Factories and distribution centres move full pallets between the same few places all day, and find it hard to keep drivers for that work. They need a driverless low-lift pallet truck that picks a pallet off the floor, carries it through aisles where people walk, and sets it down. It must find its way with nothing fixed in or on the customer's floor, and know when the pallet is fully home. People must be able to stop it, drive it by hand and see where it is heading. One fitter should be able to change the battery without a crane.

It works indoors on dry concrete. We sell direct to site operators. It is a middle-priced product: buyers compare it with a driver's wages, but also with rival trucks.

We have a general fabrication and machining shop, with coating, plastics forming and electronics assembly. Foundries, moulders, gear cutters and catalogue suppliers are within reach.

| Need | Target or limit |
|---|---|
| Volume | 200 a year |
| Payload | 2,000 kg, centred 600 mm from the fork heels |
| Pallet | EUR 800 x 1,200, entered from the short side: two openings 227 wide and 100 high, beside a 145 block |
| Floor clearance under a carried pallet | at least 90 mm |
| Lifting time | at most 6 s |
| Speed | 1.6 m/s empty, 1.2 m/s loaded |
| Ramps, loaded | 5 %, up to 5 m long |
| Stopping on the level, with reaction | at most 1.3 m |
| Turning radius | at most 1,650 mm |
| Length, width, height | at most 1,850 x 1,050 x 2,200 mm |
| Mass with battery | at most 650 kg |
| Supply | 24 V; 4 h of work, then at most 3 h of unattended charging |
| Safety | ISO 3691-4 |

# The design

**1. Wheels go under the load.** A truck that hangs the pallet ahead of its wheels must balance 2,000 kg x 600 mm. At the 650 kg limit its own centre of mass would have to lie 1,850 mm behind the heels, which is the whole permitted length. A flat carrier that drives under the pallet needs every pallet on a stand. So the forks carry rollers near their tips, and a slim body stands at the other end.

**2. The pallet's openings set the forks.** Each fork is 175 wide and its top lies at 90. Over both forks it is 560, which leaves 32 mm beside the centre block and 19 mm on the outside. The last 36 mm slope down to a nose 26 high, which finds its way under a low board. The forks are folded from 6 mm S460MC, a grade that takes the inside radius of 8.

**3. One wheel drives and steers.** The fork rollers can't steer, so the truck turns about a point on their line. Two fixed driven wheels at the front would scrub sideways. A single wheel that turns 90 degrees each way lets the truck pivot between its rollers. Sprung castors on both sides steady the body. Each spring is pressed in by 4 mm at 150 N/mm, so it takes 600 N and leaves the rest to the drive wheel.

- Traction: rolling at an assumed 2 % takes 0.02 x 25 kN = 500 N, or 58 N m at the 230 wheel. The drive is rated at 100 N m. The ramp adds 1,250 N, which makes 201 N m against a peak of 300. The gearbox is rated at 400.
- Speed: 3,100 rpm through 22:1 gives 1.7 m/s, which the controller limits to 1.6.
- Steering: scrubbing on the spot takes about 0.6 x 8.4 kN x 25 mm = 126 N m. The servo's 1.27 N m through 35:1 and 5:1 gives about 180 after losses. A crossed-roller ring of 173 kN static rating carries the unit.

**4. One linkage lifts both ends.** Upright rails could guide the forks, but the tip rollers would still need their own mechanism. Parallel links 150 long guide the forks, and the lower ones double as cranks. Each pushes a rod, which swings a lever and presses a pair of rollers down. A tube of 55 x 8 ties the lower links together against loads off centre.

- Cylinder: it moves as far as the load, so it needs 19.6 kN plus about 1.5 kN for the forks. A 45 bore gives 25 kN at 157 bar. A closed valve holds the load, where a ball screw would need a brake.
- Push rod: each roller pair carries about 7.4 kN. Over lever arms of 150 and 36 this becomes 31 kN. A 28 bar buckles at about 86 kN over 852 mm; a 20 bar would at 22. The M20 ends see 31,000 / 272 = 114 MPa.
- The rods are turnbuckles, so the forks can be levelled after welding.
- Pivots that take the rod force have greased bushes at up to 38 MPa. The others run dry.

**5. The brake closes in two stages.** The empty truck's load rollers lift at about 9.81 x 179 / 490 = 3.6 m/s2, from the estimated centre of mass. One 8 N m stage gives 1,530 N, or 2.8 m/s2. Both at once could tip it. A pressure switch in the lift circuit therefore adds the second stage at once only above about 800 kg; below that it waits for standstill. Normal stops are motor ramps, and the brake closes at standstill or if a ramp is missed.

**6. Sensors go where they can see.** A lidar on a tower looks out at about 1.9 m, above most people and pallets. A single scanner in the front would be blind along the sides, so one stands out at each front corner. A contact bumper runs round the body's front and sides. Ultrasonic sensors in the fork tips watch the way backwards. A sprung flap at the heels tells when the pallet is home. Stop buttons, a hand pendant, a blue lamp and a floor projector serve the people nearby.

**7. The battery slides out at the front.** A 24 V, 200 Ah pack allows 1.2 kW on average for 4 h. It rests on two acetal strips at 755, so a lift table takes its 55 kg. Charging bars on the right side take 100 A, and are dead until two pilot contacts meet the charger.

**8. Cables and a hose cross three moving joints.** The drive's leads swing in level loops of about 70 radius, clamped at both ends; a slip ring would add a wearing part for only 200 degrees of turn. Fork cables hang in loops that take the lift. The oil hose runs in one bend of 120, against a least radius of 100.

**Making 200 a year**

- Frames: laser-cut plate with tabs and slots, welded. Pivot holes are reamed in line afterwards, because welding moves them. Castings would need patterns for shapes that plate gives.
- Links, the levers' hubs and the plates that hold the links' pins are S355; the levers' plates and the fork ribs are S690QL; walls, panels and brackets are S235 or DC01.
- Links: 40 mm plate, plasma-cut and bored.
- Lift pins: 42CrMo4, turned, hardened and ground.
- Front cover and deck: 4 mm ABS, vacuum-formed with draft over one male tool each. Injection tools wouldn't pay. The band between them is bent from strip.
- Copper charging parts are tinned.
- Bought: motors, gearbox, slewing ring, wheels, bearings, cylinder, power pack, battery, controllers and sensors.

**Assembly and service**

1. Weld, ream and coat the frames. Fit castors, hatch, bumper and scanners.
2. Pin the cylinder to the drive frame. Build links, rods, levers and rollers into the fork frame, bring it up and pin it. Add the upper links from the front.
3. Mount the power plate, then lower in the finished drive unit on its 20 mm plate and six M12 screws.
4. Add the power pack, upper frame, electronics and battery.
5. Fit panels, charging pad, deck and tower, then mate the battery plug.
6. The front cover and band go on last and come off first, without lifting the deck.

**Check against the brief**

- Payload: missed until the fork welds are worked out. The lifting force is met: 21 kN, and about 2 for friction in the greased pivots at an assumed 0.1, against 25 at 157 bar and 28 at the relief valve's 180. The steel is to be tested. I estimate 135 MPa in the fork ribs at the heel, but 310 with the load 100 mm off centre. The levers' pin holes are estimated at 260. These are the price of a fork that fits the opening. S355 would leave 355 / 310 = 1.15, too thin a margin under 2,000 kg: the ribs and the levers' plates are S690QL, which gives 690 / 310 = 2.2 and costs more to weld. The fork flanges are welded flat against the ribs and stretch with them. Their edges lie 37 mm below the neutral axis and the ribs' 43, so they see about 310 x 37 / 43 = 267: the forks are S460MC, which gives 460 / 267 = 1.7. The welds beside them must be worked out for the same load, and for fatigue over all the lifts of the truck's life: there S690QL is no better than S355.
- Pallet: met, with 10 mm over the forks.
- Floor clearance: met by calculation, 210 - 100 = 110 mm at the cylinder's end. The links bring the flag within the high switch's 4 mm range only about 5 mm sooner, which leaves about 105 less the forks' sag. This height is to be measured under full load.
- Lifting time: met, 120 / 25 = 4.8 s.
- Speed: met, 1.2 m/s loaded and 1.6 empty. At 3,000 rpm a tyre with 4 mm worn off would give 1.58, just short of the target. The motor is therefore ordered for 3,100 rpm, which gives 1.58 x 3,100 / 3,000 = 1.63.
- Ramp: force met. Empty, with the forks down, the lever hubs lie 12 above the floor and keep about 5 mm at the crest. The motor runs at twice its rated torque, so its heating is to be tested.
- Stopping: to be tested. By calculation the empty truck needs 1.6² / (2 x 1.5) = 0.85 m, plus 0.24 m for a reaction of 0.15 s. Going down the ramp under a full load, the brake leaves only about 0.7 m/s2. With just under 800 kg, where one stage closes alone, it leaves 1,530 / 1,350 - 0.49 = 0.64, or 0.42 if it bites a fifth less. From 1.2 m/s that takes 1.2² / (2 x 0.42) + 0.18 = 1.9 m. The safety controller can't tell a ramp from the level, so the scanners' stop field reaches 2.1 m ahead of the bumper whenever the forks are up and the truck goes faster than 0.3 m/s: these 1.9, and 0.2 for the scanners' error. At the foot of a ramp the floor rises toward the field's end by 0.05 x 2,310 = 116 mm, just under the scanners' view at about 126, so needless stops there are to be tested for. Up to 0.3 m/s, which the safety controller watches, 0.3² / (2 x 0.42) + 0.05 + 0.2 = 0.36 m is enough. The field then shrinks to 0.5 m, so that the loaded truck can turn in front of a rack.
- Turning radius: met, about 1,490 over the bumper.
- Size: met, 1,638 x 950 x 1,955.
- Mass: met by estimate at 550 kg; to be weighed.
- Supply: 24 V met. Charging takes 200 / 100 = 2 h by calculation; the 4 h of work are to be tested.
- Finding its way: the lidar needs nothing in or on the floor. Whether it guides the forks into openings with 19 mm to spare is to be tested.
- ISO 3691-4: to be tested.
- Cost: not costed. Parts and work must be priced before release, and set against a driver's wages and rival trucks.
- Volume: the processes suit 200 a year.

**Fork welds still open, long stops on ramps**

The model that follows doesn't yet have sizes for the fork welds. They must be worked out before its release.

design.py (build123d, millimetres) builds the pieces and their assembly, and ends with product, the parts list, where each made piece names the folder of its shop programs. Part 1 of 5:

FILE: design.py
"""Driverless low-lift pallet truck, 2,000 kg. The orange front faces -y, the forks point to +y, x = 0 is the centreline."""

import math
from functools import cache

from build123d import *


# ---------------------------------------------------------------- drive frame
FRAME_HALF = 382
FLANK = 20  # the flanks of skirt and covers sweep back by this angle
CORNER_R = 60
SKIRT_T, SKIRT_Y, SKIRT_FLAT, SKIRT_LOW = 6, 12, 188, 40
PLATE_T = 12  # rear wall, webs, lugs, side decks and castor shelves
WALL_Y, WALL_TOP = 338, 712  # front face and top of the rear wall
SIDE_DECK_Z = 348  # top of the skirt and the side decks
FIT_UP = 0.2  # gap between plates that nest for welding; the jig's clamps spring the folded sheet to it
EDGE_BREAK = 0.3  # cut edges that a hand meets are chamfered so much before the coat
TAB_L, TAB_DEPTH, TAB_R = 40, 10, 3  # webs and lugs stand in slots, which set their gaps
FRAME_TABS, CARRIAGE_TABS, LUG_TAB = (290, 460), (250, 650), 44  # heights of the webs' tabs; a lug's tab from its pin
REAMER_WAY = 30  # lets drill and reamer through to the pivots of a weldment
HATCH_T, HATCH_Z, HATCH_BOLTS = 3, 145, (306, 72)
GUARD_HALF, GUARD_Y, GUARD_END, GUARD_R, GUARD_Z, GUARD_T = 451, -12, 310, 74, 86, 8
CARRIER_T, BUMPER_LOW, BUMPER_DEPTH, BUMPER_LIP = 4, 28, 24, 3
BUMPER_BOLT_X, BUMPER_BOLT_Y, BUMPER_BOLT_Z = 130, (110, 270), 38
SCANNER_X, SCANNER_Y, SCANNER_D, SCANNER_H, SCANNER_PCD = 415, 60, 82, 54, 60
HOOD_Z, HOOD_T, HOOD_DROP = 196, 4, 50
HOOD_RIM = [(277, 44), (425, 5, 9), (471, 45, 9), (471, 93, 9), (384, 161)]
LID_SCREWS = [(346, 45), (416, 115)]
SCANNER_PORT = (326, 182)  # x and z of the scanner cable's hole in the flank
SCANNER_PLUG_D, SCANNER_PLUG_OUT, SCANNER_PLUG_WAY = 15, 57, 195  # its M12 plug: size, reach from the scanner's axis and bearing
BUMPER_PORT = (275, 66)  # y and z of the bumper cable's hole in the left side
GROMMET_D, GROMMET_LIP = 22, 2  # an M12 plug passes the bore
WAY_D, DECK_PORT = 30, (306, 133)  # cable way through each side deck
DECK_INNER = 220  # the side decks' inner edge, under the drive plate
CARRIAGE_PORT = (132, 400)  # x and z of the fork cables' ways through the rear wall

# ---------------------------------------------------------------- castors
CASTOR_X, CASTOR_Y = 255, 160
CASTOR_D, CASTOR_W, CASTOR_H, CASTOR_TRAIL = 125, 40, 161, 38  # as it stands: its spring is pressed in 4 of its 10 mm, and carries 600 N
CASTOR_PLATE, CASTOR_HOLES, CASTOR_SHIMS, CASTOR_SHIM_T = (100, 85, 5), (80, 60), 2, 2

# ---------------------------------------------------------------- drive and steering
STEER_Y, STEER_RANGE, STEER_STOP = 178, 90, 100
WHEEL_D, WHEEL_W, WHEEL_PCD, WHEEL_STUDS, WHEEL_SEAT = 230, 75, 100, 5, 20
RING_BORE, RING_OD, RING_H, RING_PITCH, RING_HOLES = 160, 295, 35, 227.5, 12  # crossed roller ring RU228X
RING_INNER_PCD, RING_OUTER_PCD, RING_SINK, RING_SEAT, RING_PLAY = 184, 270, 10.8, 2, 0.1
RING_Z = SIDE_DECK_Z + RING_SEAT - RING_H
MODULE, GEAR_TEETH, PINION_TEETH, BACKLASH = 3, 100, 20, 0.2
GEAR_H, GEAR_FACE, GEAR_HUB = 25, 22, 210
GEAR_Z = RING_Z - GEAR_H
PINION_X = MODULE * (GEAR_TEETH + PINION_TEETH) / 2
PINION_Z, PINION_FACE, PINION_H, PINION_HUB = GEAR_Z - 2, 26, 56, 40
GEARHEAD_SHAFT, GEARHEAD_SPIGOT, GEARHEAD_PCD, KEY_W, KEY_TO = 20, 60, 90, 6, 12.8  # key DIN 6885 6 x 6
GEARHEAD_RATIO, PLANETS_TOP, SERVO_SHAFT, SERVO_ROTOR_D, SERVO_STACK = 35, 80, 14, 30, (116, 172)  # the servo's 1.27 N m, 3.2 at peak, give 180 and 450 at the ring gear, after losses
END_WASHER, END_THREAD = (6.6, 28, 3), 16  # holds the steering pinion up against its shoulder; centre hole DIN 332 M6
ENCODER_SHAFT, ENCODER_SPIGOT, ENCODER_PCD, ENCODER_HUB = 10, 36, 76, 32
ENCODER_KEY_W, ENCODER_KEY_TO, ENCODER_FLOAT = 3, 6.4, 0.3  # key DIN 6885 3 x 3; the pinion's room between shoulder and circlip
DRIVE_T, DRIVE_HALF, DRIVE_FRONT, DRIVE_REAR = 20, 249, 22, 334
DRIVE_TOP = SIDE_DECK_Z + DRIVE_T
DRIVE_BOLTS = [(234, y) for y in (78, 150, 222)]
STOP_ROOM, STOP_TOOTH, STOP_HALF = 116, 102, 22  # radii of the plate's opening and its tooth; half angle of the stop
LAYSHAFT_X, HELICAL_RATIO, BEVEL_RATIO = 72, 3.5, 6.3
MOTOR_Z, MOTOR_D, MOTOR_L, MOTOR_PCD, MOTOR_SHAFT = RING_Z + RING_H, 132, 220, 146, 20
BRAKE_D, BRAKE_L, BRAKE_PCD, BRAKE_PLATE_T = 128, 48.4, 112, 2
MOTOR_TOP = MOTOR_Z + MOTOR_L
BRAKE_Z = MOTOR_TOP + BRAKE_PLATE_T
BRAKE_TOP = BRAKE_Z + BRAKE_L
TACHO_PCD, TACHO_SOCKET, MOTOR_SOCKET_X = 72, (39, 20), -35  # the encoder's socket faces the front: reach and height; the socket of the motor's own sensors

# ---------------------------------------------------------------- forks and lift
FORK_L, FORK_W, FORK_T, FORK_BEND, FORK_TOP, FORK_LOW = 1150, 175, 6, 8, 90, 30  # enters a EUR pallet's 227 x 100 openings
FORK_X = (560 - FORK_W) / 2
HEEL_Y, BACK_T = 452, 10
BACK_Y, TIP_Y = HEEL_Y - BACK_T, HEEL_Y + FORK_L
NOSE_Y, NOSE_HALF, NOSE_H = TIP_Y - 102, 56, 42
TIP_KNEE, TIP_SLOPE, TIP_DROP, TIP_H = TIP_Y - 36, 16, 9, 26  # the flat top reaches 54 under a EUR pallet's far board; the tip wedges under one that hangs low
TIP_Z = FORK_TOP - TIP_DROP - TIP_H / 2
CARRIAGE_HALF, CARRIAGE_Y, WING_TOP = 390, 378, 410  # the wings stay 25 clear of the drive frame, so that no finger is caught
BACK_HALF, BACK_TOP = 300, 860
RIB_T, RIB_TOP, CLIP_NOTCH = 8, 75, 40
RIB_HEEL_Z, RIB_HEEL_L, RIB_TAPER = 24, 40, 200  # a rib is deepest where the fork's flanges end: its foot, the foot's reach behind the heel, and its run-out
LIFT, LINK_L, LINK_T, LUG_GAP, LINK_LEAD_IN = 120, 150, 40, 45, 2
LUGS = [s * (LUG_GAP + PLATE_T) / 2 for s in (-1, 1)]
WEBS = [s * FORK_X + x for s in (-1, 1) for x in LUGS]
LINK_SLOT, LOWER_SLOT_Z = 178, 58  # an upper link stays 25 clear of its slot's ends, so that no finger is caught; the lower slots' foot
LINK_SLOPE = math.asin(LIFT / 2 / LINK_L)
LINK_B = (412, 95)  # y and z of the lower link's pivot on the carriage
LINK_A = (LINK_B[0] - LINK_L * math.cos(LINK_SLOPE), LINK_B[1] + LIFT / 2)  # on the drive frame
WEB_FRONT = LINK_A[0] - 25  # of the webs that carry these pivots
UPPER_RISE = 450  # from the lower links to the upper ones
LINK_R, CRANK_R, LINK_BOSS_R = 24, 22, 36  # a link's outline round its pivots, its crank pin and the torsion tube
TORSION_D, TORSION_WALL, TORSION_SINK = 55, 8, 6  # this tube ties the lower links, and keeps the forks level; it ends short in each for a fillet
TORSION_AT, TORSION_HALF = ((LINK_A[0] + LINK_B[0]) / 2, (LINK_A[1] + LINK_B[1]) / 2), FORK_X + LINK_T / 2 - TORSION_SINK
TORSION_WAY_Y, TORSION_WAY_Z = 308, (84, 226)  # the room that it swings in, through the rear wall and the inner webs
CRANK, CRANK_PHASE, HORN, HORN_PHASE = 42, 39, 38, 19  # arms of the push rod, phased to keep the forks level
LINK_C = (LINK_B[0] - CRANK * math.sin(math.radians(CRANK_PHASE)), LINK_B[1] - CRANK * math.cos(math.radians(CRANK_PHASE)))
ROLLER_D, ROLLER_W, ROLLER_PITCH = 85, 75, 95
LEVER_D, LEVER_F = (1250, 32), (1400, ROLLER_D / 2)  # the lever's pivot and the bogie's
LEVER_E = (LEVER_D[0] - HORN * math.sin(math.radians(HORN_PHASE)), LEVER_D[1] + HORN * math.cos(math.radians(HORN_PHASE)))
ROD_SPAN = math.dist(LINK_C, LEVER_E)
ROD_SLOPE = math.degrees(math.atan2(LEVER_E[1] - LINK_C[1], LEVER_E[0] - LINK_C[0]))
PIN_D, BUSH_D, ROD_PIN_D, ROD_BUSH_D, PIN_PLAY, FLANGE_T = 25, 28, 22, 25, 0.04, 1.5  # bushes ISO 3547 in H7 seats, pins f7
DRY_BUSH_L, GREASED_BUSH_L = 11.5, 20  # the pivots that take the push rod's 32 kN are greased, between their two bushes, and bear under 40 MPa
NIPPLE_THREAD, NIPPLE_SEAT, NIPPLE_SINK, GREASE_WAY, GUN_WAY = 7.5, 10, 1, 14, 26  # seats for nipples DIN 71412 A M6; the way for a grease gun's coupler
PIVOT_NIPPLE, CRANK_NIPPLE, HUB_NIPPLE = 50, 230, 212  # they point so many degrees up from +y; the hub is greased at half lift
CLIPS = {25: (1.2, 23.9, 1.3, 4.4, 3), 22: (1.2, 21, 1.3, 4.2, 2.8), 10: (1, 9.6, 1.1, 3.3, 1.8), 8: (0.8, 7.6, 0.9, 3.2, 1.5)}  # DIN 471: thickness, groove diameter and width, lug, back
CLIP_PLAY, PIN_END, LEAD_IN, BUSH_PRESS = 0.5, 3, 0.5, 0.06
CHEEK_T, BLOCK_W, BLOCK_H, BLOCK_FROM, BLOCK_L = 15, LUG_GAP, 30, 58, 42  # clevis of the push rod; the lever's horns are as thick as its cheeks
EYE_L, EYE_R, EYE_NOSE, EYE_NECK = 82, 17, 21, 20  # its eye
ROD_D, ROD_THREAD, ROD_THREAD_L, TOMMY_D, TOMMY_AT = 28, 20, 62, 8, 92  # right-hand in the clevis
ROD_STUB_L, ROD_STUB_IN, EYE_THREAD = 42, 23, 28  # left-hand in the eye: its length, what is screwed in, and the eye's depth
ROD_PITCH, ROD_RUN_OUT = 1.5, 4  # a turn changes the rod by 3 and the fork's tip by 12; it has 2.5 turns each way
ROD_FROM = BLOCK_FROM + 6
ROD_L = round(ROD_SPAN - EYE_L + ROD_STUB_IN - ROD_FROM)
HUB_D, HUB_BORE, HUB_L, HUB_SEAT = 40, 26, 142, 22
SADDLE_D, SADDLE_MOUTH, WELD_BEVEL = HUB_D + 0.2, 24, 5  # arms and horns are welded all round the hub, in a bevel on each face, flush beside the rod's eye
ARM_T, BOGIE_T, SHIM_T, AXLE_THREAD = 15, 12, 1.8, 19
TRUNNION_D, TRUNNION_BUSH_D, TRUNNION_SEAT = 20, 23, 2
AXLE_D, BEARING_SEAT, BEARING_W, ROLLER_FLOAT = 19.99, 46.98, 14, 0.4  # 6204 bearings: the turning outer ring N7, the still inner ring sliding on g6
BOGIE_X = ROLLER_W / 2 + SHIM_T + ROLLER_FLOAT / 2
ARM_X = BOGIE_X + BOGIE_T + 1
TRUNNION_L = TRUNNION_SEAT + ARM_T + 1.5
CYLINDER_Y, CYLINDER_Z, CYLINDER_L, CYLINDER_BORE, CYLINDER_PORT = 396, 400, 335, 45, 62
CYLINDER_EYE_W, PORT_TURN, PORT_OUT = LUG_GAP - 2, 12, 56  # the port is turned toward the hose
HOSE_D, HOSE_BEND, HOSE_Y, BANJO_D = 13, 120, WALL_Y + 28, 22  # hose EN 853 1SN DN 6, whose least radius is 100
LUG_H = BACK_TOP - PLATE_T - CYLINDER_Z - CYLINDER_L
CONDUIT_X, CONDUIT_D, CONDUIT_WALL = 66, 12, 1.5
FORK_SENSOR, FORK_SENSOR_PITCH = (64, 18, 40), 48
SWITCH_X, SWITCH_Z, SWITCH_L, SWITCH_TIP, SWITCH_GAP = 70, 430, 60, 374, 2  # lift switches
FLAP_Y, FLAP_Z, FLAP_T, FLAP_L, FLAP_SWING = BACK_Y - 12, 190, 3, 130, 12  # hinged in front of the back plate, the flap lies flat on the heel when the pallet is home
FLAP_HALF, FLAP_PADDLE, FLAP_CHANNEL, FLAP_TAIL = 24, 40, 56, 28  # half widths of its channel and paddle; the channel's reach below and above the pin
FLAP_FACE, FLAP_PIN_D, FLAP_SPRING_DROP, FLAP_PLAY = HEEL_Y + FLAP_T - FLAP_Y, 8, 42, 0.5
FLAP_BRACKET_Y, FLAP_BRACKET_T = FLAP_Y - 16, 4  # the inside of the bracket that carries pin and spring
FLAP_BRACKET_HALF = FLAP_HALF + FLAP_PLAY + 2 * FLAP_BRACKET_T
FLAP_SWITCH, FLAP_SWITCH_TIP = (0, FLAP_Z - 88), HEEL_Y - 0.5  # it sees the paddle in the last 5 of the pallet's 27 mm of travel
SPRING_D, SPRING_WIRE, SPRING_SEAT = 13, 1.2, 1
PACK_X, PACK_Z, PACK_BLOCK, PACK_BOLTS = -291, 528, (112, 120, 60), 82  # power pack
LOAD_SWITCH, LOAD_SWITCH_L, G_QUARTER = (-30, 14), 66, (13.16, 1.337, 12)  # the pressure switch on its valve block; G1/4: size, pitch, length

# ---------------------------------------------------------------- upper frame and electrics
TUBE, TUBE_WALL, FOOT_T, TOP_T, TOP_Z = 30, 3, 8, 12, 1258
POST_X, POST_Y, POST_Z = FRAME_HALF - TUBE / 2, (220, WALL_Y - TUBE / 2), SIDE_DECK_Z + FOOT_T
POST_HOLES = (476, 760, 1130)
FOOT_BOLTS = [(363, 188), (363, 294)]
RAIL_Z, RAIL_HOLE_X, REAR_HOLE_X = (730, 1067, TOP_Z - TUBE / 2), 325, 300
TRAY_T, TRAY_Z = 4, RAIL_Z[0] + TUBE / 2
BATTERY, BATTERY_Y, LEDGE = (540, 190, 290), 220, (12, 26)
SLIDE, SLIDE_X, SLIDE_Y, SLIDE_SCREWS, SLIDE_SINK = (30, 236, 6), 200, 80, (30, 105, 200), 0.5  # the battery slides out over these strips, onto a lift table
TRAY_TOP = TRAY_Z + TRAY_T
BATTERY_Z = TRAY_TOP + SLIDE[2]
TRAY_FRONT, TRAY_LIP, BATTERY_EYE_X = 71, 24, 240  # the lip is folded down; the eyes are for hoisting it off the table
CLAMP_X, CLAMP_Y, CLAMP_PITCH, CLAMP_W, CLAMP_PAD = 316, 272, 30, 56, 4
ELECTRONICS_T, ELECTRONICS_Y = 6, WALL_Y - TUBE - 6
POWER_T, POWER_X, POWER_Z, POWER_SIZE = 8, 288, 540, (116, 336)
POWER_Y, POWER_HOLES = WALL_Y - POWER_T, (100, 308)
UNIT_FLANGE, UNIT_TAB, SOCKET_PITCH, SOCKET_H = 5, 13, 20, 10
UNITS = {  # the face that it is screwed to, x and z of its middle, width, height, depth, terminals across and up
    "Computer": (ELECTRONICS_Y, -240, 1156, 180, 116, 60, 3, 2),
    "Network switch": (ELECTRONICS_Y, -95, 1156, 90, 116, 40, 3, 2),
    "Safety controller": (ELECTRONICS_Y, 148, 1156, 100, 116, 60, 5, 5),
    "Steering drive": (ELECTRONICS_Y, 236, 1156, 70, 116, 50, 2, 4),
    "Converter": (ELECTRONICS_Y, 310, 1156, 60, 116, 45, 2, 3),
    "Inertial sensor": (ELECTRONICS_Y, 25, 1098, 50, 30, 24, 1, 1),
    "Inverter": (POWER_Y, POWER_X, 480, 114, 150, 58, 4, 3),
    "Contactor": (POWER_Y, POWER_X + 10, 609, 84, 46, 58, 3, 2),
    "Fuse holder": (POWER_Y, POWER_X, 677, 84, 34, 36, 4, 2),
}
BOARD, BOARD_T, BOARD_HOLES, BOARD_AT, STANDOFF_H = (132, 96), 1.6, (122, 86), (26, 1180), 10
BOARD_PLUGS = [  # the upper and the lower row of sockets
    ["Left lamp", "Right lamp", "Blue lamp", "Projector", "Horn", "Start", "Supply"],
    ["Computer", "Left side", "Spare", "Battery", "Right side", "Drives"],
]
PLUG_PITCH, PLUG_ROWS, PLUG_H = 15, 72, 10
ISOLATOR_AT, ISOLATOR_HOLES = (312, 965), 84
PLUG_X, PLUG_Y, PLUG_Z, PLUG_L, PLUG_POLES = 298, 190, 885, 45, 30  # the battery's plug pulls out toward the front
LOOP_Y, LOOP_R, LEAD_PITCH, LEAD_CLAMP_PITCH = STEER_Y + 120, 70, 12, 36  # the motor's leads swing in level loops, from clamps on the rear wall to one on the brake
LEAD_CLAMPS, LANES = {"Motor lead clamp": (135, 700, 9), "Brake lead clamp": (-105, 680, 5)}, (-1, 0, 1)  # x, z, size of the leads
RELIEF_Y, RELIEF_Z, RELIEF, RELIEF_PITCH, RELIEF_T = -44, 670, (60, 20, 38), 48, 3  # the clamp that turns with the motor: y from the steering axis, its foot, size, screws and bracket

# ---------------------------------------------------------------- covers
COVER_T, COVER_HALF, COVER_DRAFT, COVER_LEAN = 4, 391, 3, 5
COVER_Z, COVER_H, COVER_DEPTH = 255, 915, 136
COVER_ROWS = [(-40, 2, 186), (300, -10, 205), (600, -13, 228), (960, -4, 256)]  # height along the lean, front, half width of the flat middle
RECESS_Z, RECESS_HALF, RECESS_FLOOR, RECESS_SLOPE, RECESS_RIM = (185, 866), (170, 231), (8, 0), 35, 14
BAND_Y, BAND_Z, BAND_H, BAND_DEPTH, BAND_HALF, BAND_FLAT = 62, 1135, 104, 245, 396, 258  # the band is a strip of its own, bent hot
BAND_LEAN, BAND_RISE, BAND_WIDEST, BAND_SCREW_X, BAND_SCREW_UP = 12, 7, 145, 236, 88
BAND_SIDE_SCREW = (255, 1228)
DECK_Z, DECK_KNEE, DECK_INSET, DECK_FRONT, DECK_DRAFT = 1312, 1280, 70, 88, 4
DECK_BOSSES = [(165, 195), (165, 255), (285, 306)]
BOSS_D, BOSS_NECK, BOSS_PROUD, BOSS_THREAD = 25, 14, 0.5, 19
PANEL_T, PANEL_TOP, PANEL_TUCK = 3, 1270, 25
PANEL_X = FRAME_HALF + PANEL_T
PANEL_BOLTS = [(322, 130), (322, 215)]
COVER_SCREW_UP, COVER_SCREW_IN, COVER_HOLE = (150, 790), 12, 12
COLLAR_D, COLLAR_T, SQUEEZE, SLEEVE_D, SLEEVE_FLANGE = 16, 1.5, 0.3, 9, 1  # the covers float on rubber grommets, which stay in them with their steel sleeves
COVER_GAP, BAND_GAP = 1.4, 8.3  # behind the cover's screws, and behind those in the band's sides
STOP_Y, BUTTON_HOLE = 266, 22.5  # holes for 22 mm operators, IEC 60947-5
BUTTONS, KEY_AT, PENDANT_SOCKET = [(226, 202), (270, 226)], (-230, 204), (-282, 240)
EYE_X, EYE_Z = 365, 1338
CHARGE_Y, CHARGE_Z, CHARGE_BLOCK, CHARGE_BAR, CHARGE_ROWS, CHARGE_STUDS = 271, 490, (132, 124, 15), (106, 24, 8), 78, 38
CHARGE_POST_D, CHARGE_POST_PLAY, CHARGE_POST_HEAD = 16, 0.2, (20, 16)  # a copper post takes each bar's current through the block, to its cable's lug
LUG_PALM, LUG_BARREL, LUG_L, LUG_WASHER = (16, 2.5), 10, 32, (8.4, 18, 2)  # lug for 25 mm2 and M8, under a conical spring washer DIN 6796
PILOT, PILOT_UP, PILOT_PITCH, PILOT_THREAD = (40, 20), 9, 20, 10  # two small contacts between the bars tell that the charger is docked
PILOT_X = (CHARGE_BAR[0] - PILOT[0]) / 2
CLEAT_Z, CLEAT_PITCH, CHARGE_LEAD_D = 728, 20, 9  # two screws in the right panel hold the charging leads' clamp
CLEAT_OUT = CHARGE_POST_HEAD[1] + LUG_BARREL / 2 - PANEL_T
SIDE_SENSOR_Y, SIDE_SENSOR_Z, SIDE_SENSOR_PITCH = 266, 1045, 64
PENDANT_Y, PENDANT_Z, PENDANT_PITCH = 272, 880, 90

# ---------------------------------------------------------------- tower
TOWER_T, TOWER_FOOT_Z = 3, DECK_Z + BOSS_PROUD
ARCH_Z, ARCH_TOP, ARCH_Y, ARCH_DEPTH = TOWER_FOOT_Z + FOOT_T, 1644, 280, 40
ARCH_OUT = [(186, ARCH_Z), (186, 1515, 15), (150, 1618, 15), (108, ARCH_TOP, 15)]
SILL_Z = 1463
SILL_LAP = 2  # the lining stands on the sill, which runs on past its feet inside the legs
ARCH_IN = [(135, SILL_Z), (135, 1508, 9), (106, 1595, 9)]
PORT_D, TOWER_PORTS = 24, [(-160, 296), (160, 296), (0, 256)]  # cable ways through foot and deck
CONSOLE_T, CONSOLE_HALF, CONSOLE_Y, CONSOLE_LEAN, CONSOLE_TOP = 2, 110, 174, 27, 1466
DISPLAY, DISPLAY_BODY, DISPLAY_HOLES, DISPLAY_UP = (204, 142, 9), (172, 118, 32), (188, 126), 81
SCREEN, KEY_SIZE, KEY_PITCH, KEY_ROWS, KEY_COLUMNS = (146, 90), 11, 16, 6, 172
CHEEK_SCREW = (238, 1347)
NECK_HALF, NECK_Y, NECK_TOP, NECK_CAP, NECK_LOW = 76, 200, 1732, 6, 1618
HEAD_HALF, HEAD_Y, HEAD_DEPTH, HEAD_Z, HEAD_TOP = 116, 270, 140, NECK_TOP + NECK_CAP, 1844
HEAD_BOLTS, HEAD_SCREW_X, HEAD_SCREW_Z = (100, 70), 62, HEAD_Z + 14
TRAY_INSET = TOWER_T + 0.4
NECK_MID = (NECK_Y + ARCH_Y + ARCH_DEPTH) / 2
LIDAR_Y, LIDAR_D, LIDAR_H, LIDAR_PCD, LEVEL_D, LEVEL_T, LEVEL_PCD = 274, 88, 103, 66, 116, 8, 101
ANTENNA_X, ANTENNA_H = 98, 104
LAMP_Y, LAMP_Z, LAMP_PITCH = 288, 1794, 34
SPOT_Z, SPOT_PITCH = 1690, 70
PROJECTOR_Y, PROJECTOR_Z, PROJECTOR_DIP = 236, 1632, 36  # the sign falls 2.25 m ahead of it
PROJECTOR_SCREWS, YOKE_T = [(215, 1682), (227, 1642), (253, 1628)], 9

# ---------------------------------------------------------------- standard parts
CAP_HEADS = {3: (5.5, 2.5), 4: (7, 3), 5: (8.5, 4), 6: (10, 5), 8: (13, 6), 10: (16, 8), 12: (18, 10)}  # ISO 4762: head, key
BUTTON_HEADS = {4: (7.6, 2.2, 2.5), 5: (9.5, 2.75, 3), 6: (10.5, 3.3, 4), 8: (14, 4.4, 5)}  # ISO 7380: head, height, key
SUNK_KEYS = {4: 2.5, 5: 3, 6: 4, 8: 5, 10: 6}  # ISO 10642
RIVET_NUTS = {"Rivet nut M4": (4, 10.5), "Rivet nut M5": (5, 12), "Rivet nut M6": (6, 14), "Long rivet nut M6": (6, 16.5)}  # thread, length
NUT_HOLES, NUT_SINK = {4: 6, 5: 7, 6: 9}, 0.5
GREASE_NIPPLE_D = 6  # thread, major diameter
GREASE_NIPPLE_DEEP = 5.5  # length of the thread
GREASE_NIPPLE_AF = 7  # hexagon, across flats
GREASE_NIPPLE_BODY = 3  # height of the hexagon
GREASE_NIPPLE_ANGLE = 0  # the head's lean from the thread's axis
GREASE_NIPPLE_Z = 3  # height at which the head's axis leaves the thread's
GREASE_NIPPLE_OUT = 0  # along the head's axis to its foot
GREASE_NIPPLE_HEAD = 6.5  # diameter of the head's bead, which the coupler grips
PITCH = {3: 0.5, 4: 0.7, 5: 0.8, 6: 1, 8: 1.25, 10: 1.5, 12: 1.75}
CLEAR = {3: 3.4, 4: 4.5, 5: 5.5, 6: 6.6, 8: 9, 10: 11, 12: 13.5}
SIDES = (-1, 1)
X, Y, Z = (1, 0, 0), (0, 1, 0), (0, 0, 1)
NX, NY, NZ = (-1, 0, 0), (0, -1, 0), (0, 0, -1)
STAND = (Align.CENTER, Align.CENTER, Align.MIN)
CUT, KEEP = Mode.SUBTRACT, Mode.INTERSECT
FLIP = Rot(0, 180, 0)


# ================================================================ sketch and feature helpers
def sin(degrees):
    return math.sin(math.radians(degrees))


def cos(degrees):
    return math.cos(math.radians(degrees))


def tan(degrees):
    return math.tan(math.radians(degrees))


def polar(r, degrees):
    return r * cos(degrees), r * sin(degrees)


def ring_of(pcd, count, first=0):
    return [polar(pcd / 2, first + 360 * k / count) for k in range(count)]


def grid(wide, high, x=0, y=0):
    return [(x + i * wide / 2, y + j * high / 2) for i in SIDES for j in SIDES]


def pairs(points):
    return [(s * x, y) for s in SIDES for x, y in points]


def whole(half):
    """A symmetric run of points from its first half."""
    return [*half, *[(-p[0], *p[1:]) for p in half[::-1]]]


def corner(before, at, after, r):
    """Where an arc of radius r enters, crowns and leaves a corner."""
    a, b = (before - at).normalized(), (after - at).normalized()
    half = a.get_angle(b) / 2
    return at + a * (r / tan(half)), at + (a + b).normalized() * (r / sin(half) - r), at + b * (r / tan(half))


def path(points, closed=False):
    """Lines through points; a third number rounds that corner."""
    spots, edges = [Vector(p[0], p[1]) for p in points], []
    turns = [corner(spots[k - 1], s, spots[(k + 1) % len(spots)], p[2]) if len(p) > 2 else (s, None, s) for k, (s, p) in enumerate(zip(spots, points))]
    for k, (start, crown, end) in enumerate(turns):
        if crown is not None:
            edges.append(Edge.make_three_point_arc(start, crown, end))
        if closed or k < len(turns) - 1:
            edges.append(Edge.make_line(end, turns[(k + 1) % len(turns)][0]))
    return Wire(edges)


def outline(points):
    face = Face(path(points, closed=True))
    return face if face.normal_at().Z > 0 else Face(path(points[::-1], closed=True))


def beside(points, gap):
    """The same open run of points, gap further to its left."""
    ways = [(Vector(b[:2]) - Vector(a[:2])).normalized() for a, b in zip(points, points[1:])]
    moved = []
    for p, a, b in zip(points, [ways[0], *ways], [*ways, ways[-1]]):
        shift = Vector(-a.Y - b.Y, a.X + b.X) * (gap / (1 + a.dot(b)))
        moved.append((p[0] + shift.X, p[1] + shift.Y, *(r - math.copysign(1, a.cross(b).Z) * gap for r in p[2:])))
    return moved


def bent(points, t):
    """Section of a bent strip that lies to the left of points."""
    return outline([*points, *beside(points, t)[::-1]])


def wrapped(*circles):
    """Outline drawn tight round circles (x, y, r), which are given anticlockwise."""
    normals = [math.degrees(math.atan2(b[1] - a[1], b[0] - a[0]) - math.acos((a[2] - b[2]) / math.dist(a[:2], b[:2]))) for a, b in zip(circles, [*circles[1:], circles[0]])]
    on = lambda c, angle: Vector(c[:2]) + Vector(polar(c[2], angle))
    edges = []
    for k, c in enumerate(circles):
        start, end = normals[k - 1], normals[k]
        edges.append(Edge.make_three_point_arc(on(c, start), on(c, start + (end - start) % 360 / 2), on(c, end)))
        edges.append(Edge.make_line(on(c, end), on(circles[(k + 1) % len(circles)], end)))
    return Face(Wire(edges))


def facing(at, way, across=None):
    """A place whose z points along way."""
    return Location(Plane(at, across or (Y if abs(Vector(way).normalized().X) > 0.9 else Vector(X) - Vector(way).normalized() * Vector(way).normalized().X), way))


def circles(d, spots):
    with Locations(*spots):
        Circle(d / 2, mode=CUT)


def window(x, y, wide, high, r):
    with Locations((x, y)):
        RectangleRounded(wide, high, r, mode=CUT)


def tabs(y, levels):
    """Tabs that stand out from a web's edge, with their middles at y."""
    with Locations(*[(y, z) for z in levels]):
        Rectangle(TAB_DEPTH, TAB_L)


def tab_slots(across, levels):
    for x in across:
        for z in levels:
            window(x, z, PLATE_T + FIT_UP, TAB_L + FIT_UP + 2 * TAB_R, TAB_R)


def block(x0, x1, y0, y1, z0, z1, r=0, mode=Mode.ADD):
    section = outline([(x, y, r) if r else (x, y) for x, y in ((x0, y0), (x1, y0), (x1, y1), (x0, y1))])
    extrude(Pos(0, 0, z0) * section, z1 - z0, Z, mode=mode)


def drum(d, z0, z1, spots=((0, 0),), mode=Mode.ADD):
    with Locations(*[(x, y, z0) for x, y in spots]):
        Cylinder(d / 2, z1 - z0, align=STAND, mode=mode)


def peg(d, length, places, mode=Mode.ADD):
    with Locations(*places):
        Cylinder(d / 2, length, align=STAND, mode=mode)


def pierce(d, places, reach=8):
    """Holes through a wall at each place."""
    with Locations(*places):
        Cylinder(d / 2, 2 * reach, mode=CUT)


def countersink(d, places, sink=0):
    """For ISO 10642 heads that lie so far under the face."""
    with Locations(*places):
        CounterSinkHole(CLEAR[d] / 2, 1.12 * d + sink, counter_sink_angle=90)


def nut_holes(d, places):
    """For rivet nuts whose small heads lie flush."""
    with Locations(*places):
        CounterSinkHole(NUT_HOLES[d] / 2, NUT_HOLES[d] / 2 + NUT_SINK, 6, 90)


def turned(profile, mode=Mode.ADD, plane=Plane.XZ):
    revolve(plane * outline(profile), Axis(plane.origin, plane.y_dir), mode=mode)


def lead_in(part, *diameters, size=LEAD_IN):
    chamfer([e for e in part.edges().filter_by(GeomType.CIRCLE) if any(abs(2 * e.radius - d) < 0.001 for d in diameters) and e.is_closed], size)


def dressed(blank, t, where=lambda point: True):
    """A blank of plate t thick, with its cut edges broken. where: which edges, by their middles."""
    with BuildPart() as piece:
        add(blank)
        rims = [(face, set(face.edges())) for face in piece.faces()]
        cut = [edge for edge in piece.edges() if not edge.is_closed and abs(edge.length - t) > 0.01 and where(edge @ 0.5)]
        normals = {edge: [face.normal_at(edge @ 0.5) for face, rim in rims if edge in rim] for edge in cut}
        chamfer([edge for edge, ways in normals.items() if abs(ways[0].dot(ways[-1])) < 0.01], EDGE_BREAK)
    return piece.part


def flange(plane, length, leg, t, r):
    """A flange folded square off an edge. The plane stands on the outside corner: x into the sheet, y along the leg, z along the edge."""
    extrude(plane * bent([(0, leg), (0, 0, r + t), (r + t + 1, 0)], t), length / 2, both=True)


def involute(teeth):
    """Spur teeth of 20 degrees, 2.25 modules deep, with a tooth on +x."""
    pitch = MODULE * teeth / 2
    base, root, tip = pitch * cos(20), pitch - 1.25 * MODULE, pitch + MODULE
    roll = lambda r: math.degrees(math.tan(math.acos(base / r)) - math.acos(base / r))
    half = lambda r: 90 / teeth - math.degrees(BACKLASH / 2 / pitch) + roll(pitch) - roll(max(r, base))
    start, edges = max(base, root), []
    for a in (360 * k / teeth for k in range(teeth)):
        rise, fall = ([polar(r, a + s * half(r)) for r in (start, (start + tip) / 2, tip)] for s in SIDES)
        foot, heel, onward = polar(root, a - half(root)), polar(root, a + half(root)), polar(root, a + 360 / teeth - half(root))
        edges += [Edge.make_three_point_arc(*rise), Edge.make_three_point_arc(rise[2], polar(tip, a), fall[2]), Edge.make_three_point_arc(*fall[::-1])]
        edges += [Edge.make_line(foot, rise[0]), Edge.make_line(fall[0], heel)] if start > root else []
        edges.append(Edge.make_three_point_arc(heel, polar(root, a + 180 / teeth), onward))
    return Face(Wire(edges))


# ================================================================ drive frame
def flank_y(x):
    """The outside of the skirt's flank at x."""
    return SKIRT_Y + (x - SKIRT_FLAT) * tan(FLANK)


def skirt_run(end=WALL_Y):
    """The skirt's outside, from the left rear round the front."""
    return whole([(-FRAME_HALF, end), (-FRAME_HALF, flank_y(FRAME_HALF), CORNER_R), (-SKIRT_FLAT, SKIRT_Y, 14)])


def guard_run():
    return whole([(-GUARD_HALF, GUARD_END), (-GUARD_HALF, GUARD_Y, GUARD_R)])


def bumper_bolts(out):
    """Places on the carrier, out from its face."""
    front = [facing((s * BUMPER_BOLT_X, GUARD_Y - out, BUMPER_BOLT_Z), NY) for s in SIDES]
    return front + [facing((s * (GUARD_HALF + out), y, BUMPER_BOLT_Z), (s, 0, 0)) for s in SIDES for y in BUMPER_BOLT_Y]


def skirt_ports():
    """Where the cables leave for the scanners and the safety edge."""
    x, z = SCANNER_PORT
    return [*[facing((s * x, flank_y(x), z), (s * sin(FLANK), -cos(FLANK), 0)) for s in SIDES], facing((-FRAME_HALF, *BUMPER_PORT), NX)]


@cache
def skirt_blank():
    with BuildPart() as skirt:
        extrude(Pos(0, 0, SKIRT_LOW) * bent(skirt_run(), SKIRT_T), SIDE_DECK_Z - SKIRT_LOW, Z)
        with BuildSketch(Plane.XZ.offset(-SKIRT_Y)):  # opening behind the hatch
            with Locations((0, HATCH_Z)):
                RectangleRounded(HATCH_BOLTS[0] - 36, HATCH_BOLTS[1] + 8, 12)
        extrude(amount=-SKIRT_T, mode=CUT)
        pierce(6, [facing((x, SKIRT_Y, z), NY) for x, z in grid(*HATCH_BOLTS, 0, HATCH_Z)])
        pierce(6, [facing((s * FRAME_HALF, y, z), X) for s in SIDES for y, z in PANEL_BOLTS])
        pierce(GROMMET_D, skirt_ports())
        pierce(REAMER_WAY, [facing((s * FRAME_HALF, *LINK_A), X) for s in SIDES])  # behind the side panels
    return skirt.part


@cache
def make_skirt():
    return dressed(skirt_blank(), SKIRT_T, lambda point: point.Y < WALL_Y - 1)  # its ends are welded to the rear wall


def lead_clamp_screws():
    return [(x + s * LEAD_CLAMP_PITCH / 2, z) for x, z, *_ in LEAD_CLAMPS.values() for s in SIDES]


@cache
def make_rear_wall():
    with BuildPart() as wall:
        with BuildSketch(Plane.XZ):
            add(outline(whole([(FRAME_HALF, SKIRT_LOW, 3), (FRAME_HALF, WALL_TOP, 3)])))
            for s in SIDES:  # the links swing in these slots
                window(s * FORK_X, (LOWER_SLOT_Z + LINK_A[1] + LINK_SLOT / 2) / 2, LUG_GAP, LINK_A[1] + LINK_SLOT / 2 - LOWER_SLOT_Z, 6)
                window(s * FORK_X, LINK_A[1] + UPPER_RISE, LUG_GAP, LINK_SLOT, 6)
            window(0, sum(TORSION_WAY_Z) / 2, 2 * FORK_X, TORSION_WAY_Z[1] - TORSION_WAY_Z[0], 6)
            tab_slots(WEBS, FRAME_TABS)
            tab_slots(LUGS, [CYLINDER_Z - LUG_TAB])
            circles(CLEAR[10], [(PACK_X + s * PACK_BOLTS / 2, PACK_Z) for s in SIDES])
            circles(WAY_D, [(PACK_X, PACK_Z), *pairs([CARRIAGE_PORT])])
            circles(5, lead_clamp_screws())
            circles(12, [(SWITCH_X, SWITCH_Z), (SWITCH_X, SWITCH_Z + LIFT)])
            circles(6, grid(*POWER_HOLES, POWER_X, POWER_Z))
        extrude(amount=-PLATE_T)
    return wall.part


def frame_web(foot):
    """Carries the lower and the upper link. foot: its outline from the rear wall to below the lower pivot."""
    y, low, high = LINK_A[0], LINK_A[1], LINK_A[1] + UPPER_RISE
    with BuildPart() as web:
        with BuildSketch(Plane.YZ):
            add(outline([*foot, (WEB_FRONT, low - 27, 20), (WEB_FRONT, high + 27, 24), (y + 18, high + 27, 20), (WALL_Y, high + 70)]))
            tabs(WALL_Y + TAB_DEPTH / 2, FRAME_TABS)
            circles(PIN_D, [(y, low), (y, high)])
        extrude(amount=PLATE_T / 2, both=True)
        lead_in(web, PIN_D)
    return web.part


@cache
def make_outer_web():
    return frame_web([(WALL_Y, LINK_A[1] - 60), (LINK_A[0] + 18, LINK_A[1] - 27, 20)])


@cache
def make_inner_web():  # clears the torsion tube
    return frame_web([(WALL_Y, TORSION_WAY_Z[1]), (TORSION_WAY_Y, TORSION_WAY_Z[1], 20), (TORSION_WAY_Y, LINK_A[1] - 27, 20)])


@cache
def make_cylinder_lug():  # the pin is the origin
    reach = BACK_Y - CYLINDER_Y
    with BuildPart() as lug:
        with BuildSketch(Plane.YZ):
            add(outline([(-reach, -LUG_H), (-reach + 30, -LUG_H), (25, -14, 25), (25, 25, 22), (-reach, 25)]))
            tabs(-reach - TAB_DEPTH / 2, [-LUG_TAB])
            circles(PIN_D, [(0, 0)])
        extrude(amount=PLATE_T / 2, both=True)
        lead_in(lug, PIN_D)
    return lug.part


def shelf_outline(inner, end):
    """A plate that nests in the skirt's corner."""
    start = [(inner, flank_y(inner)), (FRAME_HALF, flank_y(FRAME_HALF), CORNER_R), (FRAME_HALF, end)]
    first, bend, last = beside(start, SKIRT_T + FIT_UP)
    return outline([(inner, first[1] + (inner - first[0]) * tan(FLANK)), bend, last, (inner, end)])


@cache
def make_side_deck():
    with BuildPart() as deck:
        with BuildSketch():
            add(shelf_outline(DECK_INNER, WALL_Y))
            with Locations((WEBS[-1] + PLATE_T / 2, WEB_FRONT - FIT_UP)):  # it lies against the frame's web
                Rectangle(2 * PLATE_T, WALL_Y, align=(Align.MAX, Align.MIN), mode=CUT)
            circles(12, DRIVE_BOLTS)
            circles(8, FOOT_BOLTS)
            circles(WAY_D, [DECK_PORT])
        extrude(amount=PLATE_T / 2, both=True)
    return deck.part


@cache
def make_castor_shelf():
    with BuildPart() as shelf:
        with BuildSketch():
            add(shelf_outline(CASTOR_X - 56, CASTOR_Y + 76))
            circles(8, grid(*CASTOR_HOLES, CASTOR_X, CASTOR_Y))
            with Locations((SCANNER_PORT[0], flank_y(SCANNER_PORT[0]))):  # room for the scanner cable's grommet and plug
                RectangleRounded(GROMMET_D + 10, 56, 8, rotation=FLANK, mode=CUT)
        extrude(amount=PLATE_T / 2, both=True)
    return shelf.part


@cache
def make_castor_shim():  # one comes out for each 2 mm that the drive tyre has worn
    with BuildPart() as shim:
        with BuildSketch():
            RectangleRounded(CASTOR_PLATE[0] + 6, CASTOR_PLATE[1] + 2, 10)
            circles(CLEAR[8], grid(*CASTOR_HOLES))
        extrude(amount=CASTOR_SHIM_T)
    return shim.part


@cache
def guard_blank():
    with BuildPart() as plate:
        extrude(outline([*guard_run(), *beside(skirt_run(GUARD_END), -FIT_UP)[::-1]]), GUARD_T, Z)
    return plate.part


@cache
def make_guard_plate():
    seam = path(skirt_run())  # its inner edge is welded to the skirt
    return dressed(guard_blank(), GUARD_T, lambda point: seam.distance_to((point.X, point.Y)) > 1)


@cache
def carrier_blank():
    with BuildPart() as carrier:
        extrude(Pos(0, 0, BUMPER_LOW) * bent(guard_run(), CARRIER_T), GUARD_Z - BUMPER_LOW, Z)
        nut_holes(6, bumper_bolts(0))
        pierce(12, [facing((-GUARD_HALF, *BUMPER_PORT), X)])
    return carrier.part


@cache
def make_bumper_carrier():
    return dressed(carrier_blank(), CARRIER_T)


def scanner_holes():
    return [(SCANNER_X + x, SCANNER_Y + y) for x, y in ring_of(SCANNER_PCD, 3, -45)]


def scanner_plug(out):
    """A point on the axis of the right scanner's plug."""
    x, y = polar(out, SCANNER_PLUG_WAY)
    return SCANNER_X + x, SCANNER_Y + y


@cache
def make_scanner_hood():
    nest = beside([(HOOD_RIM[0][0], flank_y(HOOD_RIM[0][0])), (FRAME_HALF, flank_y(FRAME_HALF), CORNER_R), (FRAME_HALF, HOOD_RIM[-1][1] + 4)], -FIT_UP)
    rim = [(nest[0][0] - 0.5, nest[0][1] - 4), *HOOD_RIM[1:-1], (FRAME_HALF + 3, nest[2][1])]
    with BuildPart() as hood:
        with BuildSketch():
            add(outline([*rim, *nest[::-1]]))
            circles(SCANNER_D + 2, [(SCANNER_X, SCANNER_Y)])
            with Locations(scanner_plug(SCANNER_PLUG_OUT - 10)):  # the scanner lifts out with its plug on; the lid covers this notch
                RectangleRounded(26, SCANNER_PLUG_D + 4, 4, rotation=SCANNER_PLUG_WAY, mode=CUT)
            circles(4, LID_SCREWS)
        extrude(amount=HOOD_T / 2, both=True)
    return hood.part


@cache
def make_scanner_lid():
    with BuildPart() as lid:
        with BuildSketch():
            add(wrapped((*LID_SCREWS[0], 9), (SCANNER_X, SCANNER_Y, SCANNER_D / 2 + 5), (*LID_SCREWS[1], 9), (SCANNER_X - 12, SCANNER_Y + 8, 34)))
            circles(CLEAR[5], scanner_holes())
            circles(CLEAR[4], LID_SCREWS)
        extrude(amount=HOOD_T / 2, both=True)
    return lid.part


@cache
def make_scanner_guard():
    run = [(HOOD_RIM[0][0] + 8, HOOD_RIM[0][1] - 2), *HOOD_RIM[1:-1], (HOOD_RIM[-1][0] + 1, HOOD_RIM[-1][1] - 1)]
    with BuildPart() as guard:
        extrude(bent(run, HOOD_T), HOOD_DROP / 2, both=True)
        start, end = (Vector(p[:2]) for p in run[1:3])
        with BuildSketch(Plane((start + end) / 2, end - start, (end - start).cross(Vector(Z)))):  # the scanner's status lamps show here
            RectangleRounded(24, 20, 3)
        extrude(amount=-HOOD_T, mode=CUT)
    return guard.part


@cache
def make_hatch():
    with BuildPart() as hatch:
        with BuildSketch(Plane.XZ):
            RectangleRounded(HATCH_BOLTS[0] + 30, HATCH_BOLTS[1] + 26, 6)
            circles(CLEAR[6], grid(*HATCH_BOLTS))
        extrude(amount=HATCH_T)
    return hatch.part


# ================================================================ steering and traction, about the steering axis
def ring_holes(pcd):
    return ring_of(pcd, RING_HOLES, 180 / RING_HOLES)


def gearhead_holes(x=0):
    return [(x + u, v) for u, v in ring_of(GEARHEAD_PCD, 4, 45)]


def encoder_holes(x=0):
    return [(x + u, v) for u, v in ring_of(ENCODER_PCD, 4, 45)]


@cache
def make_drive_plate():
    front, rear, notch = DRIVE_FRONT - STEER_Y, DRIVE_REAR - STEER_Y, (FORK_X - LUG_GAP / 2 - PLATE_T - 8, WEB_FRONT - 8 - STEER_Y)
    free = STEER_STOP + STOP_HALF
    with BuildPart() as plate:
        with BuildSketch():
            add(outline(whole([(SKIRT_FLAT - 8, front, 20), (DRIVE_HALF, front + 30, 10), (DRIVE_HALF, notch[1], 10), (*notch, 10), (notch[0], rear, 10)])))
            Circle(STOP_TOOTH, mode=CUT)
            with BuildLine():  # the steering stop swings in this part of the opening
                CenterArc((0, 0), STOP_ROOM, 90 - free, 2 * free)
                Polyline(polar(STOP_ROOM, 90 + free), (0, 0), polar(STOP_ROOM, 90 - free))
            make_face(mode=CUT)
            circles(10, ring_holes(RING_OUTER_PCD))
            circles(CLEAR[12], [(x, y - STEER_Y) for x, y in pairs(DRIVE_BOLTS)])
            circles(GEARHEAD_SPIGOT, [(PINION_X, 0)])
            circles(ENCODER_SPIGOT, [(-PINION_X, 0)])
            circles(6, gearhead_holes(PINION_X))
            circles(5, encoder_holes(-PINION_X))
        extrude(amount=DRIVE_T)
        drum(RING_OD + RING_PLAY, 0, RING_SEAT, mode=CUT)  # seat of the slewing ring
        drum(2 * STOP_ROOM + 4, 0, RING_SEAT + 2, mode=CUT)  # clears its inner ring
        chamfer([e for e in plate.edges().filter_by(GeomType.CIRCLE).group_by(Axis.Z)[-1] if round(2 * e.radius) in (GEARHEAD_SPIGOT, ENCODER_SPIGOT)], LEAD_IN)
    return plate.part

@cache
def make_steering_stop():
    inner, outer = RING_BORE / 2 + 1, STOP_ROOM - 3
    with BuildPart() as stop:
        with BuildSketch():
            with BuildLine():
                CenterArc((0, 0), outer, 90 - STOP_HALF, 2 * STOP_HALF)
                Polyline(polar(outer, 90 + STOP_HALF), (0, 0), polar(outer, 90 - STOP_HALF))
            make_face()
            Circle(inner, mode=CUT)
            circles(CLEAR[10], ring_holes(RING_INNER_PCD)[2:4])
        extrude(amount=PLATE_T)
    return stop.part


def relief_screws():
    return [(s * RELIEF_PITCH / 2, RELIEF_Y) for s in SIDES]


@cache
def make_lead_bracket():  # bridges the encoder's socket, under the brake's two front screws
    feet, t, high = ring_of(BRAKE_PCD, 3, 90)[1:], RELIEF_T, RELIEF_Z - BRAKE_TOP
    leg, rear, front = RELIEF[0] / 2 + t, feet[0][1] + 9, RELIEF_Y - RELIEF[1] / 2 - 1
    with BuildPart() as bracket:
        extrude(Plane.XZ.offset(-rear) * bent(whole([(-feet[1][0] - 10, 0), (-leg, 0, 2 * t), (-leg, high - t, t)]), t), rear - front, NY)
        drum(CLEAR[6], 0, t, feet, CUT)
        drum(4, high - t, high, relief_screws(), CUT)
    return bracket.part


@cache
def make_ring_gear():
    with BuildPart() as gear:
        extrude(involute(GEAR_TEETH), GEAR_FACE, Z)
        drum(GEAR_HUB, GEAR_FACE, GEAR_H)
        drum(RING_BORE, 0, GEAR_H, mode=CUT)
        lead_in(gear, RING_BORE, size=1)
        drum(CLEAR[10], 0, GEAR_H, ring_holes(RING_INNER_PCD), CUT)
    return gear.part


def pinion(bore, hub, key_w, key_to):
    with BuildPart() as gear:
        extrude(involute(PINION_TEETH), PINION_FACE, Z)
        drum(hub, PINION_FACE, PINION_H)
        drum(bore, 0, PINION_H, mode=CUT)
        lead_in(gear, bore)
        block(0, key_to, -key_w / 2, key_w / 2, 0, PINION_H, mode=CUT)
    return gear.part


@cache
def make_steering_pinion():
    return pinion(GEARHEAD_SHAFT, PINION_HUB, KEY_W, KEY_TO)


@cache
def make_encoder_pinion():
    return pinion(ENCODER_SHAFT, ENCODER_HUB, ENCODER_KEY_W, ENCODER_KEY_TO)


# ================================================================ fork carriage
def wing_holes():
    return [facing((s * CARRIAGE_HALF, *LINK_B), (s, 0, 0)) for s in SIDES]


@cache
def back_blank():
    r, notch = 12, FORK_W / 2 + FIT_UP
    flat = CARRIAGE_HALF - r - BACK_T
    low = FORK_LOW + 4
    fork_r = FORK_BEND + FORK_T + FIT_UP
    with BuildPart() as plate:
        with BuildSketch(Plane.XZ.offset(-BACK_Y)):
            notches = [(FORK_X - notch, low), (FORK_X - notch, FORK_TOP + FIT_UP, fork_r), (FORK_X + notch, FORK_TOP + FIT_UP, fork_r), (FORK_X + notch, low)]
            add(outline(whole([*notches, (flat, low), (flat, WING_TOP), (BACK_HALF, WING_TOP, 20), (BACK_HALF, BACK_TOP, 40)])))
            circles(12, [FLAP_SWITCH])
            circles(18, [(PACK_X + PACK_BOLTS / 2, PACK_Z)])  # a driver reaches the power pack's screw
            window(0, FLAP_Z + (FLAP_TAIL - FLAP_CHANNEL) / 2 + 2, 2 * (FLAP_HALF + FLAP_PLAY), FLAP_TAIL + FLAP_CHANNEL + 12, 3)  # guides the flap's channel
            for s in SIDES:  # a grease gun reaches the lower pivots
                window(s * FORK_X, LINK_B[1] + (BACK_Y + BACK_T / 2 - LINK_B[0]) * tan(PIVOT_NIPPLE), GUN_WAY, GUN_WAY / cos(PIVOT_NIPPLE) + BACK_T * tan(PIVOT_NIPPLE), 10)
            tab_slots(WEBS, CARRIAGE_TABS)
            tab_slots(LUGS, [CYLINDER_Z + CYLINDER_L + LUG_TAB])
        extrude(amount=-BACK_T)
        for s in SIDES:  # wings beside the linkage
            flange(Plane((s * CARRIAGE_HALF, HEEL_Y, (low + WING_TOP) / 2), (-s, 0, 0), (0, 0, s)), WING_TOP - low, HEEL_Y - CARRIAGE_Y, BACK_T, r)
        pierce(REAMER_WAY, wing_holes(), BACK_T + 1)  # plugged once the lower pivots are reamed
    return plate.part


@cache
def make_back_plate():
    return dressed(back_blank(), BACK_T)


@cache
def make_carriage_web():
    (y, z), top = LINK_B, BACK_TOP - PLATE_T
    with BuildPart() as web:
        with BuildSketch(Plane.YZ):
            add(outline([(BACK_Y, z - 20), (BACK_Y, top), (y - 28, top), (y - 28, z - 1, 20), (y - 12, z - 20, 12)]))
            tabs(BACK_Y + TAB_DEPTH / 2, CARRIAGE_TABS)
            circles(PIN_D, [(y, z), (y, z + UPPER_RISE)])
            with Locations((CYLINDER_Y - REAMER_WAY / 2, CYLINDER_Z + CYLINDER_L)):  # the reamer's way to the cylinder's lugs
                SlotCenterToCenter(REAMER_WAY, REAMER_WAY, mode=CUT)
        extrude(amount=PLATE_T / 2, both=True)
        lead_in(web, PIN_D)
    return web.part


@cache
def make_head_plate():
    half = FORK_X + LUG_GAP / 2 + PLATE_T + 14
    with BuildPart() as plate:
        extrude(outline(whole([(half, BACK_Y), (half, LINK_B[0] - 38, 15)])), PLATE_T, Z)
    return plate.part


@cache
def make_switch_flag():
    with BuildPart() as flag:
        with BuildSketch(Plane.YZ):
            add(outline([(BACK_Y, -25), (BACK_Y, 25), (SWITCH_TIP + SWITCH_GAP, 10, 2), (SWITCH_TIP + SWITCH_GAP, -10, 2)]))
            circles(12, [(BACK_Y - 26, 0)])  # for a cable tie
        extrude(amount=PLATE_T / 2, both=True)
    return flag.part


def nose_run():
    return whole([(FORK_W / 2, NOSE_Y + 2), (NOSE_HALF, TIP_Y, 26)])


@cache
def fork_blank():
    half, r, (y, z) = FORK_W / 2, FORK_BEND + FORK_T, LEVER_D
    inside = beside(nose_run(), FORK_T + FIT_UP)
    root, taper, knee = half - r - 2, (inside[0][0] - inside[1][0]) / (inside[1][1] - inside[0][1]), r * tan(TIP_SLOPE / 2)
    run_out, waist = inside[0][1] + (inside[0][0] - root) / taper, inside[0][0] - (TIP_KNEE + knee - inside[0][1]) * taper
    slope = Pos(0, TIP_KNEE, FORK_TOP) * Rot(-TIP_SLOPE, 0, 0)
    with BuildPart() as fork:
        extrude(Plane.XZ.offset(-BACK_Y) * bent(whole([(half, 0), (half, FORK_TOP, r)]), FORK_T), NOSE_Y - BACK_Y, Y)
        with BuildSketch(Plane.YZ):  # the flanges rise toward the tip
            add(outline([(BACK_Y, FORK_LOW), (NOSE_Y - 90, FORK_LOW, 40), (NOSE_Y, FORK_TOP - NOSE_H), (NOSE_Y, FORK_TOP + 1), (BACK_Y, FORK_TOP + 1)]))
            with Locations((y, z - CLIP_NOTCH / 2)):  # the lever pin's circlips lie in here, below the side's face
                SlotCenterToCenter(CLIP_NOTCH, CLIP_NOTCH, rotation=90, mode=CUT)
        extrude(amount=FORK_W, both=True, mode=KEEP)
        extrude(Pos(0, 0, FORK_TOP) * outline(whole([(root, NOSE_Y), (root, run_out), (waist, TIP_KNEE - knee)])), FORK_T, NZ)  # tongue, bent down at its tip
        revolve(Plane.XZ.offset(knee - TIP_KNEE) * outline(whole([(waist, FORK_TOP - FORK_T), (waist, FORK_TOP)])), Axis((0, TIP_KNEE - knee, FORK_TOP - r), NX), TIP_SLOPE)
        extrude(slope * outline(whole([(waist, knee), (inside[1][0], (inside[1][1] - TIP_KNEE) / cos(TIP_SLOPE), inside[1][2])])), -FORK_T)
        with BuildSketch(Plane.XY.offset(FORK_TOP)):  # windows over the rod's eye and the rollers
            with Locations((0, y - 48)):
                RectangleRounded(BLOCK_W + 2 * CHEEK_T + 10, 156, 8)
            with Locations((0, LEVER_F[0])):
                RectangleRounded(ROLLER_W + 10, ROLLER_PITCH + ROLLER_D - 6, 8)
        extrude(amount=-FORK_T, mode=CUT)
    return fork.part


@cache
def make_fork():
    return dressed(fork_blank(), FORK_T, lambda point: abs(point.Y - TIP_KNEE) > FORK_T)  # the tongue's knee lies in the nose's weld


def fork_sensor_screws(x=0):
    return [facing((x + s * FORK_SENSOR_PITCH / 2, TIP_Y, TIP_Z), Y) for s in SIDES]


@cache
def make_fork_nose():
    root, tip, r = Vector(nose_run()[0]), Vector(nose_run()[1][:2]), nose_run()[1][2]
    way, bend = (tip - root).normalized(), (corner(root, tip, Vector(0, TIP_Y), r)[0] - root).length
    top, low, far = FORK_TOP - TIP_DROP, TIP_Z - TIP_H / 2, bend + NOSE_HALF
    with BuildPart() as nose:
        extrude(Pos(0, 0, FORK_TOP) * bent(nose_run(), FORK_T), NOSE_H, NZ)
        for s in SIDES:  # each side narrows to the tip
            side = Plane((s * root.X, root.Y, 0), (s * way.X, way.Y, 0), (way.Y, -s * way.X, 0))
            extrude(side * outline([((TIP_KNEE - root.Y) / way.Y, FORK_TOP), (bend - 1, top), (far, top), (far, FORK_TOP)]), NOSE_HALF + 4, both=True, mode=CUT)
            extrude(side * outline([(0, FORK_TOP - NOSE_H), (bend - 1, low), (far, low), (far, FORK_TOP - NOSE_H)]), NOSE_HALF + 4, both=True, mode=CUT)
        with BuildSketch(Plane.XZ.offset(-TIP_Y)):  # the tip sensor looks through here
            with Locations((0, TIP_Z)):
                RectangleRounded(24, 14, 4)
        extrude(amount=FORK_T, mode=CUT)
        with Locations(*fork_sensor_screws()):
            CounterSinkHole(CLEAR[5] / 2, 1.12 * 5, FORK_T, 90)
    return nose.part


@cache
def rib_blank():  # stiffens heel and flange, and carries the lever
    (y, z), low, front = LEVER_D, FORK_LOW + 6, CARRIAGE_Y - 2
    with BuildPart() as rib:
        with BuildSketch(Plane.YZ):
            ear = [(y - 62, low, 20), (y - 14, z - 20, 20), (y + 14, z - 20, 20), (y + 46, low - 4, 6), (y + 46, RIB_TOP, 6)]
            heel = [(front, RIB_HEEL_Z, 14), (HEEL_Y + RIB_HEEL_L, RIB_HEEL_Z, RIB_TAPER), (HEEL_Y + RIB_HEEL_L + RIB_TAPER, low, RIB_TAPER)]
            add(outline([*heel, *ear, (BACK_Y, RIB_TOP, 4), (BACK_Y, WING_TOP - 20), (BACK_Y - 20, WING_TOP - 20), (front, 170, 40)]))
            circles(PIN_D, [LEVER_D])
            circles(PIN_D + 4, [LINK_B])  # the link's pin goes in through here
        extrude(amount=RIB_T / 2, both=True)
    return rib.part


@cache
def make_fork_rib():
    return dressed(rib_blank(), RIB_T)


@cache
def make_conduit():
    with BuildPart() as conduit:
        drum(CONDUIT_D, 0, NOSE_Y - HEEL_Y - 20)
        drum(CONDUIT_D - 2 * CONDUIT_WALL, 0, NOSE_Y - HEEL_Y - 20, mode=CUT)
    return conduit.part


@cache
def make_flap():  # tells that the pallet is home; drawn about its pin, as when pushed in
    tail = (FLAP_Y - FLAP_BRACKET_Y - FLAP_TAIL * sin(FLAP_SWING)) / cos(FLAP_SWING)  # at rest the flanges' top corners stop on the bracket
    neck, shoulder = FLAP_HALF - 2 * FLAP_T - 1, -FLAP_CHANNEL - 8
    with BuildPart() as flap:
        extrude(Pos(0, 0, FLAP_TAIL) * bent(whole([(FLAP_HALF, -tail), (FLAP_HALF, FLAP_FACE, 2 * FLAP_T)]), FLAP_T), FLAP_TAIL + FLAP_CHANNEL, NZ)
        with BuildSketch(Plane.XZ.offset(-FLAP_FACE)):  # paddle
            add(outline(whole([(neck, -FLAP_CHANNEL), (neck, shoulder, 3), (FLAP_PADDLE, shoulder, 8), (FLAP_PADDLE, -FLAP_L, 8)])))
        extrude(amount=FLAP_T)
        pierce(FLAP_PIN_D + 0.3, [facing((0, 0, 0), X)], FLAP_HALF)
        peg(SPRING_D + 2, SPRING_SEAT, [facing((0, FLAP_FACE - FLAP_T, -FLAP_SPRING_DROP), Y)], CUT)
    return flap.part
